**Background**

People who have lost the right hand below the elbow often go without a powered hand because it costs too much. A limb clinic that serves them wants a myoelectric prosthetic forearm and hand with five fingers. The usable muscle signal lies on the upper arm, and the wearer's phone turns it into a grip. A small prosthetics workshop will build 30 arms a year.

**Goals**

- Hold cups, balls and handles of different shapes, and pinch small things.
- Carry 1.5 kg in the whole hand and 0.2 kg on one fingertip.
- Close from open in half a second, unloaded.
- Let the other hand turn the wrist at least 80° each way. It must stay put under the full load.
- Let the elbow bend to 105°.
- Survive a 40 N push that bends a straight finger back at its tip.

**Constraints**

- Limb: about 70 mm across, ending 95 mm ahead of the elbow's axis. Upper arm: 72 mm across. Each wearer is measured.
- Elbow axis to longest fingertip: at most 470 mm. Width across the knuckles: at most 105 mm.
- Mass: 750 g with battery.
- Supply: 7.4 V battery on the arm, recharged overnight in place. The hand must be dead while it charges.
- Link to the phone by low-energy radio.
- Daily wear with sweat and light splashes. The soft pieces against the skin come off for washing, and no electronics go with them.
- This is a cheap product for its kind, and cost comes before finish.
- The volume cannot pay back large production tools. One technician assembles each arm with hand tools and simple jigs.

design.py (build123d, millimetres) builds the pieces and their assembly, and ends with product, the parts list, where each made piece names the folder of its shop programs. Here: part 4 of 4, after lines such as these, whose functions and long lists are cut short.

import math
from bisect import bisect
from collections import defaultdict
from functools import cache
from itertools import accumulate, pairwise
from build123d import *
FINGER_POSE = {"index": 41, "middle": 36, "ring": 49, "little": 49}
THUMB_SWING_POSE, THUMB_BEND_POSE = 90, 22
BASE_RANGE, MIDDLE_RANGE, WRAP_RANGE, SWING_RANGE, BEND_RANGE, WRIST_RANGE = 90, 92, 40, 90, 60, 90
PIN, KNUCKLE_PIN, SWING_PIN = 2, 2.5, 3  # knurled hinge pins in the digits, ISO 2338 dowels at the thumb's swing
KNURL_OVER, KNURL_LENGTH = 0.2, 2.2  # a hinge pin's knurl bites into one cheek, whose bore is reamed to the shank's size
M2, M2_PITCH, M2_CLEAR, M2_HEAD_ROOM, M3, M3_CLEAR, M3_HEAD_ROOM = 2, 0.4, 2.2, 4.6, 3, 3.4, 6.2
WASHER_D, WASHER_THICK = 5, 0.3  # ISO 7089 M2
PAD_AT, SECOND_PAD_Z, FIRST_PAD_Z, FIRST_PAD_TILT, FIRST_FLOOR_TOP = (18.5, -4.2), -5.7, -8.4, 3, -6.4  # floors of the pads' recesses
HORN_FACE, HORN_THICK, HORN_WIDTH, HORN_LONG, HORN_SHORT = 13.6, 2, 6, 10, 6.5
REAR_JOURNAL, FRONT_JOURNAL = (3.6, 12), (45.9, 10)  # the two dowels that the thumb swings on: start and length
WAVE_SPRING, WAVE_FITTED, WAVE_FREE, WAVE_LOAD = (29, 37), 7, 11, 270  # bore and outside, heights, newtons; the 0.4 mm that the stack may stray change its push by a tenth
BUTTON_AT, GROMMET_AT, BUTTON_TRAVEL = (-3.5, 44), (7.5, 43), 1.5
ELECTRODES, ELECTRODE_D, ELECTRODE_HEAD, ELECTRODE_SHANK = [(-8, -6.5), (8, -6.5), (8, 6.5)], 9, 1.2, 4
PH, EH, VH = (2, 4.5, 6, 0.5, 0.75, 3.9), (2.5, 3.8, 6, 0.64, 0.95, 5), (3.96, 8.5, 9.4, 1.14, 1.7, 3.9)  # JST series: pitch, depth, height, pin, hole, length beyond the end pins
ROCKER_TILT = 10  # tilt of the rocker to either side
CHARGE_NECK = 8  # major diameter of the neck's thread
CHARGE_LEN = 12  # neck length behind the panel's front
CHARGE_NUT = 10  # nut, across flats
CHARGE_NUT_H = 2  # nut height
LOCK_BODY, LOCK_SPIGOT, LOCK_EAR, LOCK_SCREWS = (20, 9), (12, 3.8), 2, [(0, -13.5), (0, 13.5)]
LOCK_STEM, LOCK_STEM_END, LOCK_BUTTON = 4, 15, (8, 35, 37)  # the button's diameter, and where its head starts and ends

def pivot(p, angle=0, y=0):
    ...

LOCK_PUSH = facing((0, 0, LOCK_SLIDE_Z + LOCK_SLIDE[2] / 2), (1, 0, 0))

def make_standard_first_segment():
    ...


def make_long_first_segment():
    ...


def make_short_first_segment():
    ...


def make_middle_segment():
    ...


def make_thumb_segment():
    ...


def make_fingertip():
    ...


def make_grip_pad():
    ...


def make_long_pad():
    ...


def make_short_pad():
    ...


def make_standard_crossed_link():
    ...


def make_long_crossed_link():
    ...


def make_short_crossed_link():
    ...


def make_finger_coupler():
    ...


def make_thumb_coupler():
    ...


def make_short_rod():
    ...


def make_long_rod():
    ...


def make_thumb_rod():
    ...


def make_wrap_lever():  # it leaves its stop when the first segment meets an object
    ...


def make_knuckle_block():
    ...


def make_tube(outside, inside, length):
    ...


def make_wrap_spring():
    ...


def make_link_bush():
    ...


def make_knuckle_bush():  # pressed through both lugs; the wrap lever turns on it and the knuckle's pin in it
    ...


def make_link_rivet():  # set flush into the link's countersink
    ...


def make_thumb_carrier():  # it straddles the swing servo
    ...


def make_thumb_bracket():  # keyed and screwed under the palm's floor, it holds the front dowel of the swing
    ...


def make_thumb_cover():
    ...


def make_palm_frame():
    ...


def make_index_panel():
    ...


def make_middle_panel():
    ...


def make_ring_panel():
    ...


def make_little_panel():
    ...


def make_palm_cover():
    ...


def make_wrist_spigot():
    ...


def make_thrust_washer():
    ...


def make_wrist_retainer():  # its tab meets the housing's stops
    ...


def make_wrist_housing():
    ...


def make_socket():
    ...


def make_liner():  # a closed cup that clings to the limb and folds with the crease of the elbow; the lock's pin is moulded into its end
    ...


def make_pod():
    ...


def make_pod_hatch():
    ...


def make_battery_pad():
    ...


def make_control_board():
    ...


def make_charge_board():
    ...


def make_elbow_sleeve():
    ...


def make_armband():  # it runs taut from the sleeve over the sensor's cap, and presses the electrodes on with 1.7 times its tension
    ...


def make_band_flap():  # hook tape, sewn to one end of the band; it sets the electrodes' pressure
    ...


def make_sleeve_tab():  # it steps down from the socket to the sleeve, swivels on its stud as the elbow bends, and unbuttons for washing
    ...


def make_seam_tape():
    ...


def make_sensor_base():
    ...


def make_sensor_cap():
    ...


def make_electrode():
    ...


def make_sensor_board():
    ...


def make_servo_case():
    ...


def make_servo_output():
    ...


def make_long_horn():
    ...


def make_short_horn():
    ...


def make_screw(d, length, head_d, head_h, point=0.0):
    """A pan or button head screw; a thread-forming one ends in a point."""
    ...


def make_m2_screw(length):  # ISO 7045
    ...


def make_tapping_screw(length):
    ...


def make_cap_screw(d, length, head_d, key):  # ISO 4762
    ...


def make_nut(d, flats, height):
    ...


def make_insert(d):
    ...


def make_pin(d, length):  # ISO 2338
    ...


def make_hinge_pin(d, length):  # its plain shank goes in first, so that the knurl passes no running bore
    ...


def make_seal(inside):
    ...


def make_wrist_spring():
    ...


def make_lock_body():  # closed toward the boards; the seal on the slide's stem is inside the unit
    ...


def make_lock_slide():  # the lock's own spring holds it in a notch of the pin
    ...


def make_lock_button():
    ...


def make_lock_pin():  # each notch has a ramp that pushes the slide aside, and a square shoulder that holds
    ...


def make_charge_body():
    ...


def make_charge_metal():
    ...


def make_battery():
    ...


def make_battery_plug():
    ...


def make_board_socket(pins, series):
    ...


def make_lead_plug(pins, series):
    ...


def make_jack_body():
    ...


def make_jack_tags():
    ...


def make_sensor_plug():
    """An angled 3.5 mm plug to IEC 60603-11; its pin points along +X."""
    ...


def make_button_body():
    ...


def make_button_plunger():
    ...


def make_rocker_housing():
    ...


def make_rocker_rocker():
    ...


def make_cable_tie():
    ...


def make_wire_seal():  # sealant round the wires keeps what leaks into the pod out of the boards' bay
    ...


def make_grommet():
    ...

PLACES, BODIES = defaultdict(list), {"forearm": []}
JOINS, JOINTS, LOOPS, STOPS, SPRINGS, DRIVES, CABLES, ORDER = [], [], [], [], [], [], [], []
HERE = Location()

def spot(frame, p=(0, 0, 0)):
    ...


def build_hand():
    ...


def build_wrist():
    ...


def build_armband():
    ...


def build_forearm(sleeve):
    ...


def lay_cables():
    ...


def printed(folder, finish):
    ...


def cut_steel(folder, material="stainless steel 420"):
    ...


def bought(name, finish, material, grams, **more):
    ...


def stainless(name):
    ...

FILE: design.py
def hinge_pin(d, length):  # hard and greased, so that the soft steel links do not gall on it
    name = f"knurled hinge pin {d} x {length} for plastics, hardened to 50 HRC, diamond knurl {d + KNURL_OVER:g} across and {KNURL_LENGTH} long at one end"
    return {"bought": name, "finish": "stainless steel", "material": "stainless steel 420"}


def rubber(folder):
    return {"folder": folder, "material": "rubber NBR", "finish": "black rubber"}


def tapped(r):
    return {"male": False, "d": M2, "pitch": M2_PITCH, "from": [r, 0, HORN_FACE], "to": [r, 0, HORN_FACE - HORN_THICK]}


def grip(fingers, swing, bend, wrap=0):
    move = {"thumb swing": swing - THUMB_SWING_POSE, "thumb bend": bend - THUMB_BEND_POSE}
    for (finger, pose), base in zip(FINGER_POSE.items(), fingers):
        move.update({f"{finger} base": base - pose, f"{finger} wrap": wrap})
    return move


if __name__ == "__main__":
    build_hand()
    build_wrist()
    build_forearm(build_armband())
    lay_cables()

    assembly = Compound(children=[
        *[at * make_socket() for at in PLACES["Socket"]],  # Socket
        *[at * make_liner() for at in PLACES["Liner"]],  # Liner
        *[at * make_pod() for at in PLACES["Pod"]],  # Pod
        *[at * make_pod_hatch() for at in PLACES["Pod hatch"]],  # Pod hatch
        *[at * make_wrist_housing() for at in PLACES["Wrist housing"]],  # Wrist housing
        *[at * make_wrist_spigot() for at in PLACES["Wrist spigot"]],  # Wrist spigot
        *[at * make_thrust_washer() for at in PLACES["Thrust washer"]],  # Thrust washer
        *[at * make_wrist_spring() for at in PLACES["Wrist spring"]],  # Wrist spring
        *[at * make_wrist_retainer() for at in PLACES["Wrist retainer"]],  # Wrist retainer
        *[at * make_palm_frame() for at in PLACES["Palm frame"]],  # Palm frame
        *[at * make_palm_cover() for at in PLACES["Palm cover"]],  # Palm cover
        *[at * make_index_panel() for at in PLACES["Index panel"]],  # Index panel
        *[at * make_middle_panel() for at in PLACES["Middle panel"]],  # Middle panel
        *[at * make_ring_panel() for at in PLACES["Ring panel"]],  # Ring panel
        *[at * make_little_panel() for at in PLACES["Little panel"]],  # Little panel
        *[at * make_knuckle_block() for at in PLACES["Knuckle block"]],  # Knuckle block
        *[at * make_standard_first_segment() for at in PLACES["Standard first segment"]],  # Standard first segment
        *[at * make_long_first_segment() for at in PLACES["Long first segment"]],  # Long first segment
        *[at * make_short_first_segment() for at in PLACES["Short first segment"]],  # Short first segment
        *[at * make_middle_segment() for at in PLACES["Middle segment"]],  # Middle segment
        *[at * make_fingertip() for at in PLACES["Fingertip"]],  # Fingertip
        *[at * make_grip_pad() for at in PLACES["Grip pad"]],  # Grip pad
        *[at * make_long_pad() for at in PLACES["Long pad"]],  # Long pad
        *[at * make_short_pad() for at in PLACES["Short pad"]],  # Short pad
        *[at * make_standard_crossed_link() for at in PLACES["Standard crossed link"]],  # Standard crossed link
        *[at * make_long_crossed_link() for at in PLACES["Long crossed link"]],  # Long crossed link
        *[at * make_short_crossed_link() for at in PLACES["Short crossed link"]],  # Short crossed link
        *[at * make_finger_coupler() for at in PLACES["Finger coupler"]],  # Finger coupler
        *[at * make_long_rod() for at in PLACES["Rod long"]],  # Rod long
        *[at * make_short_rod() for at in PLACES["Rod short"]],  # Rod short
        *[at * make_wrap_lever() for at in PLACES["Wrap lever"]],  # Wrap lever
        *[at * make_wrap_spring() for at in PLACES["Wrap spring"]],  # Wrap spring
        *[at * make_link_bush() for at in PLACES["Link bush"]],  # Link bush
        *[at * make_link_rivet() for at in PLACES["Link rivet"]],  # Link rivet
        *[at * make_knuckle_bush() for at in PLACES["Knuckle bush"]],  # Knuckle bush
        *[at * make_thumb_carrier() for at in PLACES["Thumb carrier"]],  # Thumb carrier
        *[at * make_thumb_bracket() for at in PLACES["Thumb bracket"]],  # Thumb bracket
        *[at * make_thumb_cover() for at in PLACES["Thumb cover"]],  # Thumb cover
        *[at * make_thumb_segment() for at in PLACES["Thumb segment"]],  # Thumb segment
        *[at * make_thumb_coupler() for at in PLACES["Thumb coupler"]],  # Thumb coupler
        *[at * make_thumb_rod() for at in PLACES["Thumb rod"]],  # Thumb rod
        *[at * make_control_board() for at in PLACES["Control board"]],  # Control board
        *[at * make_charge_board() for at in PLACES["Charge board"]],  # Charge board
        *[at * make_battery_pad() for at in PLACES["Battery pad"]],  # Battery pad
        *[at * make_elbow_sleeve() for at in PLACES["Elbow sleeve"]],  # Elbow sleeve
        *[at * make_armband() for at in PLACES["Armband"]],  # Armband

        *[at * make_band_flap() for at in PLACES["Band flap"]],  # Band flap
        *[at * make_sleeve_tab() for at in PLACES["Sleeve tab"]],  # Sleeve tab
        *[at * make_seam_tape() for at in PLACES["Seam tape"]],  # Seam tape
        *[at * make_sensor_base() for at in PLACES["Sensor base"]],  # Sensor base
        *[at * make_sensor_cap() for at in PLACES["Sensor cap"]],  # Sensor cap
        *[at * make_sensor_board() for at in PLACES["Sensor board"]],  # Sensor board
        *[at * make_electrode() for at in PLACES["Electrode"]],  # Electrode
        *[at * make_seal(ELECTRODE_SHANK) for at in PLACES["Electrode seal"]],  # Electrode seal
        *[at * make_lock_body() for at in PLACES["Pin lock"]],  # Pin lock
        *[at * make_lock_slide() for at in PLACES["Pin lock slide"]],  # Pin lock slide
        *[at * make_lock_button() for at in PLACES["Pin lock button"]],  # Pin lock button
        *[at * make_seal(LOCK_SPIGOT[0]) for at in PLACES["Pin lock seal"]],  # Pin lock seal
        *[at * make_lock_pin() for at in PLACES["Lock pin"]],  # Lock pin
        *[at * make_servo_case() for at in PLACES["Servo case"]],  # Servo case
        *[at * make_servo_output() for at in PLACES["Servo output"]],  # Servo output
        *[at * make_long_horn() for at in PLACES["Servo horn"]],  # Servo horn
        *[at * make_short_horn() for at in PLACES["Servo short horn"]],  # Servo short horn
        *[at * make_battery() for at in PLACES["Battery"]],  # Battery
        *[at * make_battery_plug() for at in PLACES["Battery plug"]],  # Battery plug
        *[at * make_rocker_housing() for at in PLACES["Main switch"]],  # Main switch
        *[at * make_rocker_rocker() for at in PLACES["Main switch rocker"]],  # Main switch rocker
        *[at * make_charge_body() for at in PLACES["Charging socket"]],  # Charging socket
        *[at * make_charge_metal() for at in PLACES["Charging socket contacts"]],  # Charging socket contacts
        *[at * make_nut(CHARGE_NECK, CHARGE_NUT, CHARGE_NUT_H) for at in PLACES["Charging socket nut"]],  # Charging socket nut
        *[at * make_button_body() for at in PLACES["Grip button"]],  # Grip button
        *[at * make_button_plunger() for at in PLACES["Grip button plunger"]],  # Grip button plunger
        *[at * make_nut(7, 10, 1.8) for at in PLACES["Grip button nut"]],  # Grip button nut
        *[at * make_grommet() for at in PLACES["Grommet"]],  # Grommet
        *[at * make_cable_tie() for at in PLACES["Cable tie"]],  # Cable tie
        *[at * make_wire_seal() for at in PLACES["Wire seal"]],  # Wire seal
        *[at * make_board_socket(4, PH) for at in PLACES["Board socket 4-pin"]],  # Board socket 4-pin
        *[at * make_board_socket(4, EH) for at in PLACES["Board socket charge"]],  # Board socket charge
        *[at * make_board_socket(3, PH) for at in PLACES["Board socket 3-pin"]],  # Board socket 3-pin
        *[at * make_board_socket(3, EH) for at in PLACES["Board socket thumb"]],  # Board socket thumb
        *[at * make_board_socket(2, PH) for at in PLACES["Board socket 2-pin"]],  # Board socket 2-pin
        *[at * make_board_socket(2, VH) for at in PLACES["Board socket power"]],  # Board socket power
        *[at * make_lead_plug(4, PH) for at in PLACES["Lead plug 4-pin"]],  # Lead plug 4-pin
        *[at * make_lead_plug(4, EH) for at in PLACES["Lead plug charge"]],  # Lead plug charge
        *[at * make_lead_plug(3, PH) for at in PLACES["Lead plug 3-pin"]],  # Lead plug 3-pin
        *[at * make_lead_plug(3, EH) for at in PLACES["Lead plug thumb"]],  # Lead plug thumb
        *[at * make_lead_plug(2, PH) for at in PLACES["Lead plug 2-pin"]],  # Lead plug 2-pin
        *[at * make_lead_plug(2, VH) for at in PLACES["Lead plug power"]],  # Lead plug power
        *[at * make_jack_body() for at in PLACES["Sensor jack"]],  # Sensor jack
        *[at * make_jack_tags() for at in PLACES["Sensor jack tags"]],  # Sensor jack tags
        *[at * make_sensor_plug() for at in PLACES["Sensor plug"]],  # Sensor plug
        *[at * make_hinge_pin(PIN, 8) for at in PLACES["Pin 2x8"]],  # Pin 2x8
        *[at * make_hinge_pin(PIN, 10) for at in PLACES["Pin 2x10"]],  # Pin 2x10
        *[at * make_hinge_pin(PIN, 14) for at in PLACES["Pin 2x14"]],  # Pin 2x14
        *[at * make_hinge_pin(PIN, 16) for at in PLACES["Pin 2x16"]],  # Pin 2x16
        *[at * make_hinge_pin(KNUCKLE_PIN, 20) for at in PLACES["Pin 2.5x20"]],  # Pin 2.5x20
        *[at * make_pin(SWING_PIN, FRONT_JOURNAL[1]) for at in PLACES["Pin 3x10"]],  # Pin 3x10
        *[at * make_pin(SWING_PIN, REAR_JOURNAL[1]) for at in PLACES["Pin 3x12"]],  # Pin 3x12
        *[at * make_m2_screw(4) for at in PLACES["Screw M2x4"]],  # Screw M2x4
        *[at * make_m2_screw(5) for at in PLACES["Screw M2x5"]],  # Screw M2x5
        *[at * make_m2_screw(6) for at in PLACES["Screw M2x6"]],  # Screw M2x6
        *[at * make_cap_screw(M2, 25, 3.8, 1.5) for at in PLACES["Screw M2x25"]],  # Screw M2x25
        *[at * make_screw(M3, 8, 5.7, 1.65) for at in PLACES["Screw M3x8"]],  # Screw M3x8
        *[at * make_cap_screw(M3, 30, 5.5, 2.5) for at in PLACES["Screw M3x30"]],  # Screw M3x30
        *[at * make_tapping_screw(6.5) for at in PLACES["Tapping screw 2.2x6.5"]],  # Tapping screw 2.2x6.5
        *[at * make_tapping_screw(6.5) for at in PLACES["Stainless tapping screw 2.2x6.5"]],  # Stainless tapping screw 2.2x6.5
        *[at * make_tapping_screw(9.5) for at in PLACES["Tapping screw 2.2x9.5"]],  # Tapping screw 2.2x9.5
        *[at * make_screw(2.9, 19, 5.5, 2.41, 2.32) for at in PLACES["Tapping screw 2.9x19"]],  # Tapping screw 2.9x19
        *[at * make_tube(WASHER_D, M2_CLEAR, WASHER_THICK) for at in PLACES["Washer M2"]],  # Washer M2
        *[at * make_nut(M2, 4, 1.6) for at in PLACES["Nut M2"]],  # Nut M2
        *[at * make_insert(M2) for at in PLACES["Insert M2"]],  # Insert M2
        *[at * make_insert(M3) for at in PLACES["Insert M3"]],  # Insert M3
    ])

    BLACK, GRAPHITE, SILVER, NYLON = "#141416 paint", "#34343a paint", "#eceef2 paint", "black plastic"
    HARD_STRIP = "stainless spring steel 301"  # the fingers' rods and crossed links bear a stalled servo near its dead centre
    JACK_UNIT = "audio jack socket for boards 3.5 mm, stereo, 5 mm high"
    SERVO = "hobby servo micro 20 g, digital, 180 degrees, steel gears, ball bearings, overload cut-back, 0.5 N m and 1.2 A at stall on 5.5 V"
    LOCK_UNIT = "sealed pin lock for prosthetic liners, closed end, with return spring, push button and stem seal, 500 N"
    CHARGE_UNIT = "DC panel socket 3.5 x 1.35, M8 thread, 2 A"
    BUTTON_UNIT, SWITCH_UNIT = "push button 7 mm, momentary, 0.5 A", "rectangular rocker switch 21 x 15, cut-out 19.2 x 13, 1-pole changeover, 10 A"
    product = {
        "name": "handiii myoelectric prosthetic arm",
        "yearly": 30,
        "pieces": {
            "Socket": printed("socket", GRAPHITE),
            "Liner": {"folder": "liner", "material": "silicone", "finish": "dark grey rubber"},
            "Pod": printed("pod", SILVER),
            "Pod hatch": printed("pod_hatch", GRAPHITE),
            "Wrist housing": printed("wrist_housing", NYLON),
            "Wrist spigot": {"folder": "wrist_spigot", "material": "acetal (POM)", "finish": "black plastic"},
            "Thrust washer": {"folder": "thrust_washer", "material": "acetal (POM)", "finish": "white plastic"},
            "Wrist spring": bought(f"crest-to-crest wave spring {WAVE_SPRING[1]} x {WAVE_SPRING[0]} with shim ends, stainless, free height {WAVE_FREE}, {WAVE_LOAD} N at {WAVE_FITTED}", "stainless steel", "stainless spring steel 301", 9),
            "Wrist retainer": {"folder": "wrist_retainer", "material": "aluminium 5052-H32", "finish": "aluminium"},
            "Palm frame": printed("palm_frame", NYLON),
            "Palm cover": printed("palm_cover", BLACK),
            "Index panel": printed("index_panel", GRAPHITE),
            "Middle panel": printed("middle_panel", "#5c5c66 paint"),
            "Ring panel": printed("ring_panel", SILVER),
            "Little panel": printed("little_panel", SILVER),
            "Knuckle block": printed("knuckle_block", NYLON),
            "Standard first segment": printed("standard_first_segment", BLACK),
            "Long first segment": printed("long_first_segment", BLACK),
            "Short first segment": printed("short_first_segment", BLACK),
            "Middle segment": printed("middle_segment", BLACK),
            "Fingertip": printed("fingertip", BLACK),
            "Grip pad": rubber("grip_pad"),
            "Long pad": rubber("long_pad"),
            "Short pad": rubber("short_pad"),
            "Standard crossed link": cut_steel("standard_crossed_link", HARD_STRIP),
            "Long crossed link": cut_steel("long_crossed_link", HARD_STRIP),
            "Short crossed link": cut_steel("short_crossed_link", HARD_STRIP),
            "Finger coupler": cut_steel("finger_coupler"),
            "Rod long": cut_steel("long_rod", HARD_STRIP),
            "Rod short": cut_steel("short_rod", HARD_STRIP),
            "Wrap lever": cut_steel("wrap_lever"),
            "Wrap spring": {"folder": "wrap_spring", "material": "stainless steel 304", "finish": "stainless steel"},
            "Link bush": {"folder": "link_bush", "material": "brass C360", "finish": "brass"},
            "Link rivet": {"folder": "link_rivet", "material": "brass C260", "finish": "nickel", "set": True},
            "Knuckle bush": {"folder": "knuckle_bush", "material": "brass C360", "finish": "brass"},
            "Thumb carrier": printed("thumb_carrier", NYLON),
            "Thumb bracket": printed("thumb_bracket", NYLON),
            "Thumb cover": printed("thumb_cover", BLACK),
            "Thumb segment": printed("thumb_segment", BLACK),
            "Thumb coupler": cut_steel("thumb_coupler"),
            "Thumb rod": cut_steel("thumb_rod"),
            "Control board": {"folder": "control_board", "material": "FR4", "finish": "green"},
            "Charge board": {"folder": "charge_board", "material": "FR4", "finish": "green"},
            "Battery pad": {"folder": "battery_pad", "material": "foam", "finish": "black rubber"},
            "Elbow sleeve": {"folder": "elbow_sleeve", "material": "foam", "finish": "black rubber"},
            "Armband": {"folder": "armband", "material": "fabric", "finish": "black fabric"},
            "Band flap": {"folder": "band_flap", "material": "fabric", "finish": "black fabric"},
            "Sleeve tab": {"folder": "sleeve_tab", "material": "fabric", "finish": "black fabric"},
            "Seam tape": {"folder": "seam_tape", "material": "fabric", "finish": "light grey fabric"},
            "Sensor base": printed("sensor_base", NYLON),
            "Sensor cap": printed("sensor_cap", NYLON),
            "Sensor board": {"folder": "sensor_board", "material": "FR4", "finish": "green"},
            "Electrode": {"folder": "electrode", "material": "stainless steel 316", "finish": "stainless steel"},
            "Electrode seal": {"bought": "ORING 4x1.5", "material": "rubber EPDM"},
            "Pin lock": bought(LOCK_UNIT, "black plastic", "pa6, glass-filled", 5),
            "Pin lock slide": bought(LOCK_UNIT, "stainless steel", "stainless steel", 2.2, threads=[{"male": False, "d": M3, "pitch": 0.5, "from": list((LOCK_PUSH * Pos(0, 0, LOCK_STEM_END)).position), "to": list((LOCK_PUSH * Pos(0, 0, LOCK_STEM_END - 5)).position)}]),
            "Pin lock button": bought(LOCK_UNIT, "black paint", "aluminium", 1, threads=[{"male": True, "d": M3, "pitch": 0.5, "from": [0, 0, LOCK_STEM_END], "to": [0, 0, LOCK_STEM_END - 4]}]),
            "Pin lock seal": {"bought": "ORING 12x1.5", "material": "rubber EPDM"},
            "Lock pin": bought("notched pin 6 mm for a pin lock, stainless, on an aluminium umbrella for moulding in", "stainless steel", "stainless steel and aluminium", 7),
            "Servo case": bought(SERVO, "black plastic", "pa6, glass-filled", 19),
            "Servo output": bought(SERVO, "steel", "steel", 0.7),
            "Servo horn": bought(SERVO, "#b0202a paint", "aluminium", 0.7, threads=[tapped(HORN_LONG)]),
            "Servo short horn": bought(SERVO, "#b0202a paint", "aluminium", 0.5, threads=[tapped(HORN_SHORT)]),
            "Battery": bought("lithium-ion battery pack 2S in a hard case, 7.4 V, 1000 mAh, 10 A, with balancing, protection that reads its own thermistor, and socket", "blue plastic", "cells in a plastic case", 50),
            "Battery plug": bought("keyed battery plug, 2 poles, 10 A", "red plastic", "pa66", 0.6),
            "Main switch": bought(SWITCH_UNIT, "black plastic", "pa66", 2.8),
            "Main switch rocker": bought(SWITCH_UNIT, "black plastic", "pa66", 0.9),
            "Charging socket": bought(CHARGE_UNIT, "black plastic", "pa66", 0.79, threads=[{"male": True, "d": CHARGE_NECK, "pitch": 0.75, "from": [0, 0, 0], "to": [0, 0, -CHARGE_LEN]}]),
            "Charging socket contacts": bought(CHARGE_UNIT, "nickel", "nickel brass", 0.18),
            "Charging socket nut": bought(CHARGE_UNIT, "nickel", "nickel brass", 0.62, threads=[{"male": False, "d": CHARGE_NECK, "pitch": 0.75, "from": [0, 0, 0], "to": [0, 0, CHARGE_NUT_H]}]),
            "Grip button": bought(BUTTON_UNIT, "black plastic", "pa66", 1.5, threads=[{"male": True, "d": 7, "pitch": 0.75, "from": [0, 0, -1.5], "to": [0, 0, 3.5]}]),
            "Grip button plunger": bought(BUTTON_UNIT, "black plastic", "pa66", 0.1),
            "Grip button nut": bought(BUTTON_UNIT, "nickel", "nickel brass", 0.7, threads=[{"male": False, "d": 7, "pitch": 0.75, "from": [0, 0, 0], "to": [0, 0, 1.8]}]),
            "Grommet": bought("rubber grommet for a 5 mm hole, 2.5 mm cable, 1.5 mm panel", "black rubber", "rubber", 0.2, flexible=True),
            "Cable tie": bought("cable tie 2.5 x 100, nylon, 80 N", "black plastic", "pa66", 0.1, flexible=True),
            "Wire seal": bought("polyurethane sealant, moisture-curing", "black rubber", "polyurethane", 0.5),
            "Board socket 4-pin": bought("board socket JST PH, 4 pins, 2 A", "white plastic", "pa66", 0.2),
            "Board socket charge": bought("board socket JST EH, 4 pins, 3 A", "white plastic", "pa66", 0.25),
            "Board socket 3-pin": bought("board socket JST PH, 3 pins, 2 A", "white plastic", "pa66", 0.15),
            "Board socket thumb": bought("board socket JST EH, 3 pins, 3 A", "white plastic", "pa66", 0.2),
            "Board socket 2-pin": bought("board socket JST PH, 2 pins, 2 A", "white plastic", "pa66", 0.1),
            "Board socket power": bought("board socket JST VH, 2 pins, 10 A", "white plastic", "pa66", 0.6),
            "Lead plug 4-pin": bought("keyed plug JST PH, 4 pins, 2 A", "white plastic", "pa66", 0.25),
            "Lead plug charge": bought("keyed plug JST EH, 4 pins, 3 A", "white plastic", "pa66", 0.3),
            "Lead plug 3-pin": bought("keyed plug JST PH, 3 pins, 2 A", "white plastic", "pa66", 0.2),
            "Lead plug thumb": bought("keyed plug JST EH, 3 pins, 3 A", "white plastic", "pa66", 0.25),
            "Lead plug 2-pin": bought("keyed plug JST PH, 2 pins, 2 A", "white plastic", "pa66", 0.15),
            "Lead plug power": bought("keyed plug JST VH, 2 pins, 10 A", "white plastic", "pa66", 0.8),
            "Sensor jack": bought(JACK_UNIT, "black plastic", "pa6, glass-filled", 0.32),
            "Sensor jack tags": bought(JACK_UNIT, "tinned", "phosphor bronze, tinned", 0.028),
            "Sensor plug": bought("jack plug 3.5 mm, 3 poles, right angle, moulded on its cable", "white plastic", "pvc", 2),
            **{f"Pin {PIN}x{length}": hinge_pin(PIN, length) for length in (8, 10, 14, 16)},
            "Pin 2.5x20": hinge_pin(KNUCKLE_PIN, 20),
            **{f"Pin {size}": stainless(f"ISO2338 {size}") for size in ("3x10", "3x12")},
            "Screw M2x4": stainless("ISO7045 M2x4"),
            "Screw M2x5": {"bought": "ISO7045 M2x5", "finish": "blackened steel"},
            "Screw M2x6": {"bought": "ISO7045 M2x6", "finish": "blackened steel"},
            "Screw M2x25": {"bought": "ISO4762 M2x25"},
            "Screw M3x8": {"bought": "ISO7380 M3x8", "finish": "blackened steel"},
            "Screw M3x30": {"bought": "ISO4762 M3x30"},
            "Tapping screw 2.2x6.5": {"bought": "TAPPING 2.2x6.5", "finish": "blackened steel"},
            "Stainless tapping screw 2.2x6.5": stainless("TAPPING 2.2x6.5"),
            "Tapping screw 2.2x9.5": {"bought": "TAPPING 2.2x9.5", "finish": "blackened steel"},
            "Tapping screw 2.9x19": {"bought": "TAPPING 2.9x19", "finish": "blackened steel"},
            "Washer M2": {"bought": "ISO7089 M2"},
            "Nut M2": {"bought": "ISO4032 M2"},
            "Insert M2": {"bought": "INSERT M2x4"},
            "Insert M3": {"bought": "INSERT M3x4"},
        },
        "bodies": BODIES,
        "joins": JOINS,
        "joints": JOINTS,
        "loops": LOOPS,
        "stops": STOPS,
        "springs": SPRINGS,
        "drives": DRIVES,
        "tools": [
            {"on": "Palm frame-1", "at": spot(HERE, (75, 0, -45)), "payload_kg": 1.5},
            *({"on": f"Fingertip-{k}", "at": list((at * pivot(PAD_AT)).position), "payload_kg": 0.2} for k, at in enumerate(PLACES["Fingertip"], 1)),
        ],
        # Rails: the battery gives 7.4 V, 10 A through its protection, the main switch and an 8 A fuse; the switch cuts all drives.
        # Switched off, it joins the battery to the charge board: socket for a regulated 9.5 V adapter, 1 A fuse, diode, charger of 8.4 V and 0.3 A, 1 A fuse, switch. The battery never feeds the socket.
        # A step-down converter makes 5.5 V, 8 A for the six servos (1.2 A each at stall); a regulator makes 3.3 V, 50 mA for radio and sensor.
        # Each servo has its driver and potentiometer inside, and a three-wire lead through the wrist to a socket, a pulse output and a shunt of its own; the thumb's lead, which loops outside, also has a 1.5 A resettable fuse, and a plug of another series than the rest.
        # By the shunt the controller feels each digit meet the object, and backs its pulse off to the rated torque, a quarter of the stall's heat; the converter runs only while the controller enables it.
        # The muscle sensor's shielded three-core cable carries 3.3 V, ground and its signal to an analogue input; the grip button's two wires reach a digital input.
        "cables": CABLES,
        "order": ORDER,
        "show": [
            {"move": {"main switch": 2 * ROCKER_TILT}, "seconds": 0.2},
            {"move": grip((0, 0, 0, 0), 0, 0), "seconds": 0.8},
            {"move": grip((10, 10, 10, 10), 90, 0), "seconds": 0.5},
            {"move": grip((42, 40, 50, 50), 90, 14), "seconds": 0.8},
            {"move": {**grip((8, 8, 8, 8), 20, 5), "wrist": 50, "grip button": BUTTON_TRAVEL}, "seconds": 0.9},
            {"move": {**grip((68, 69, 68, 62), 0, 55, WRAP_RANGE - 1), "grip button": 0}, "seconds": 0.7},
            {"move": grip((86, 86, 86, 86), 0, 40), "seconds": 0.7},
            {"move": {**grip((20, 20, 20, 20), 0, 10), "wrist": 0}, "seconds": 0.8},
            {"move": grip(FINGER_POSE.values(), THUMB_SWING_POSE, THUMB_BEND_POSE), "seconds": 0.7},
        ],
        "stands": False,
        "mounted": ["Socket-1"],
        "carries": [{"on": ["Palm frame-1"], "newtons": 15}],
        "spec": {"grams": 750, "volts": 7.4},
    }
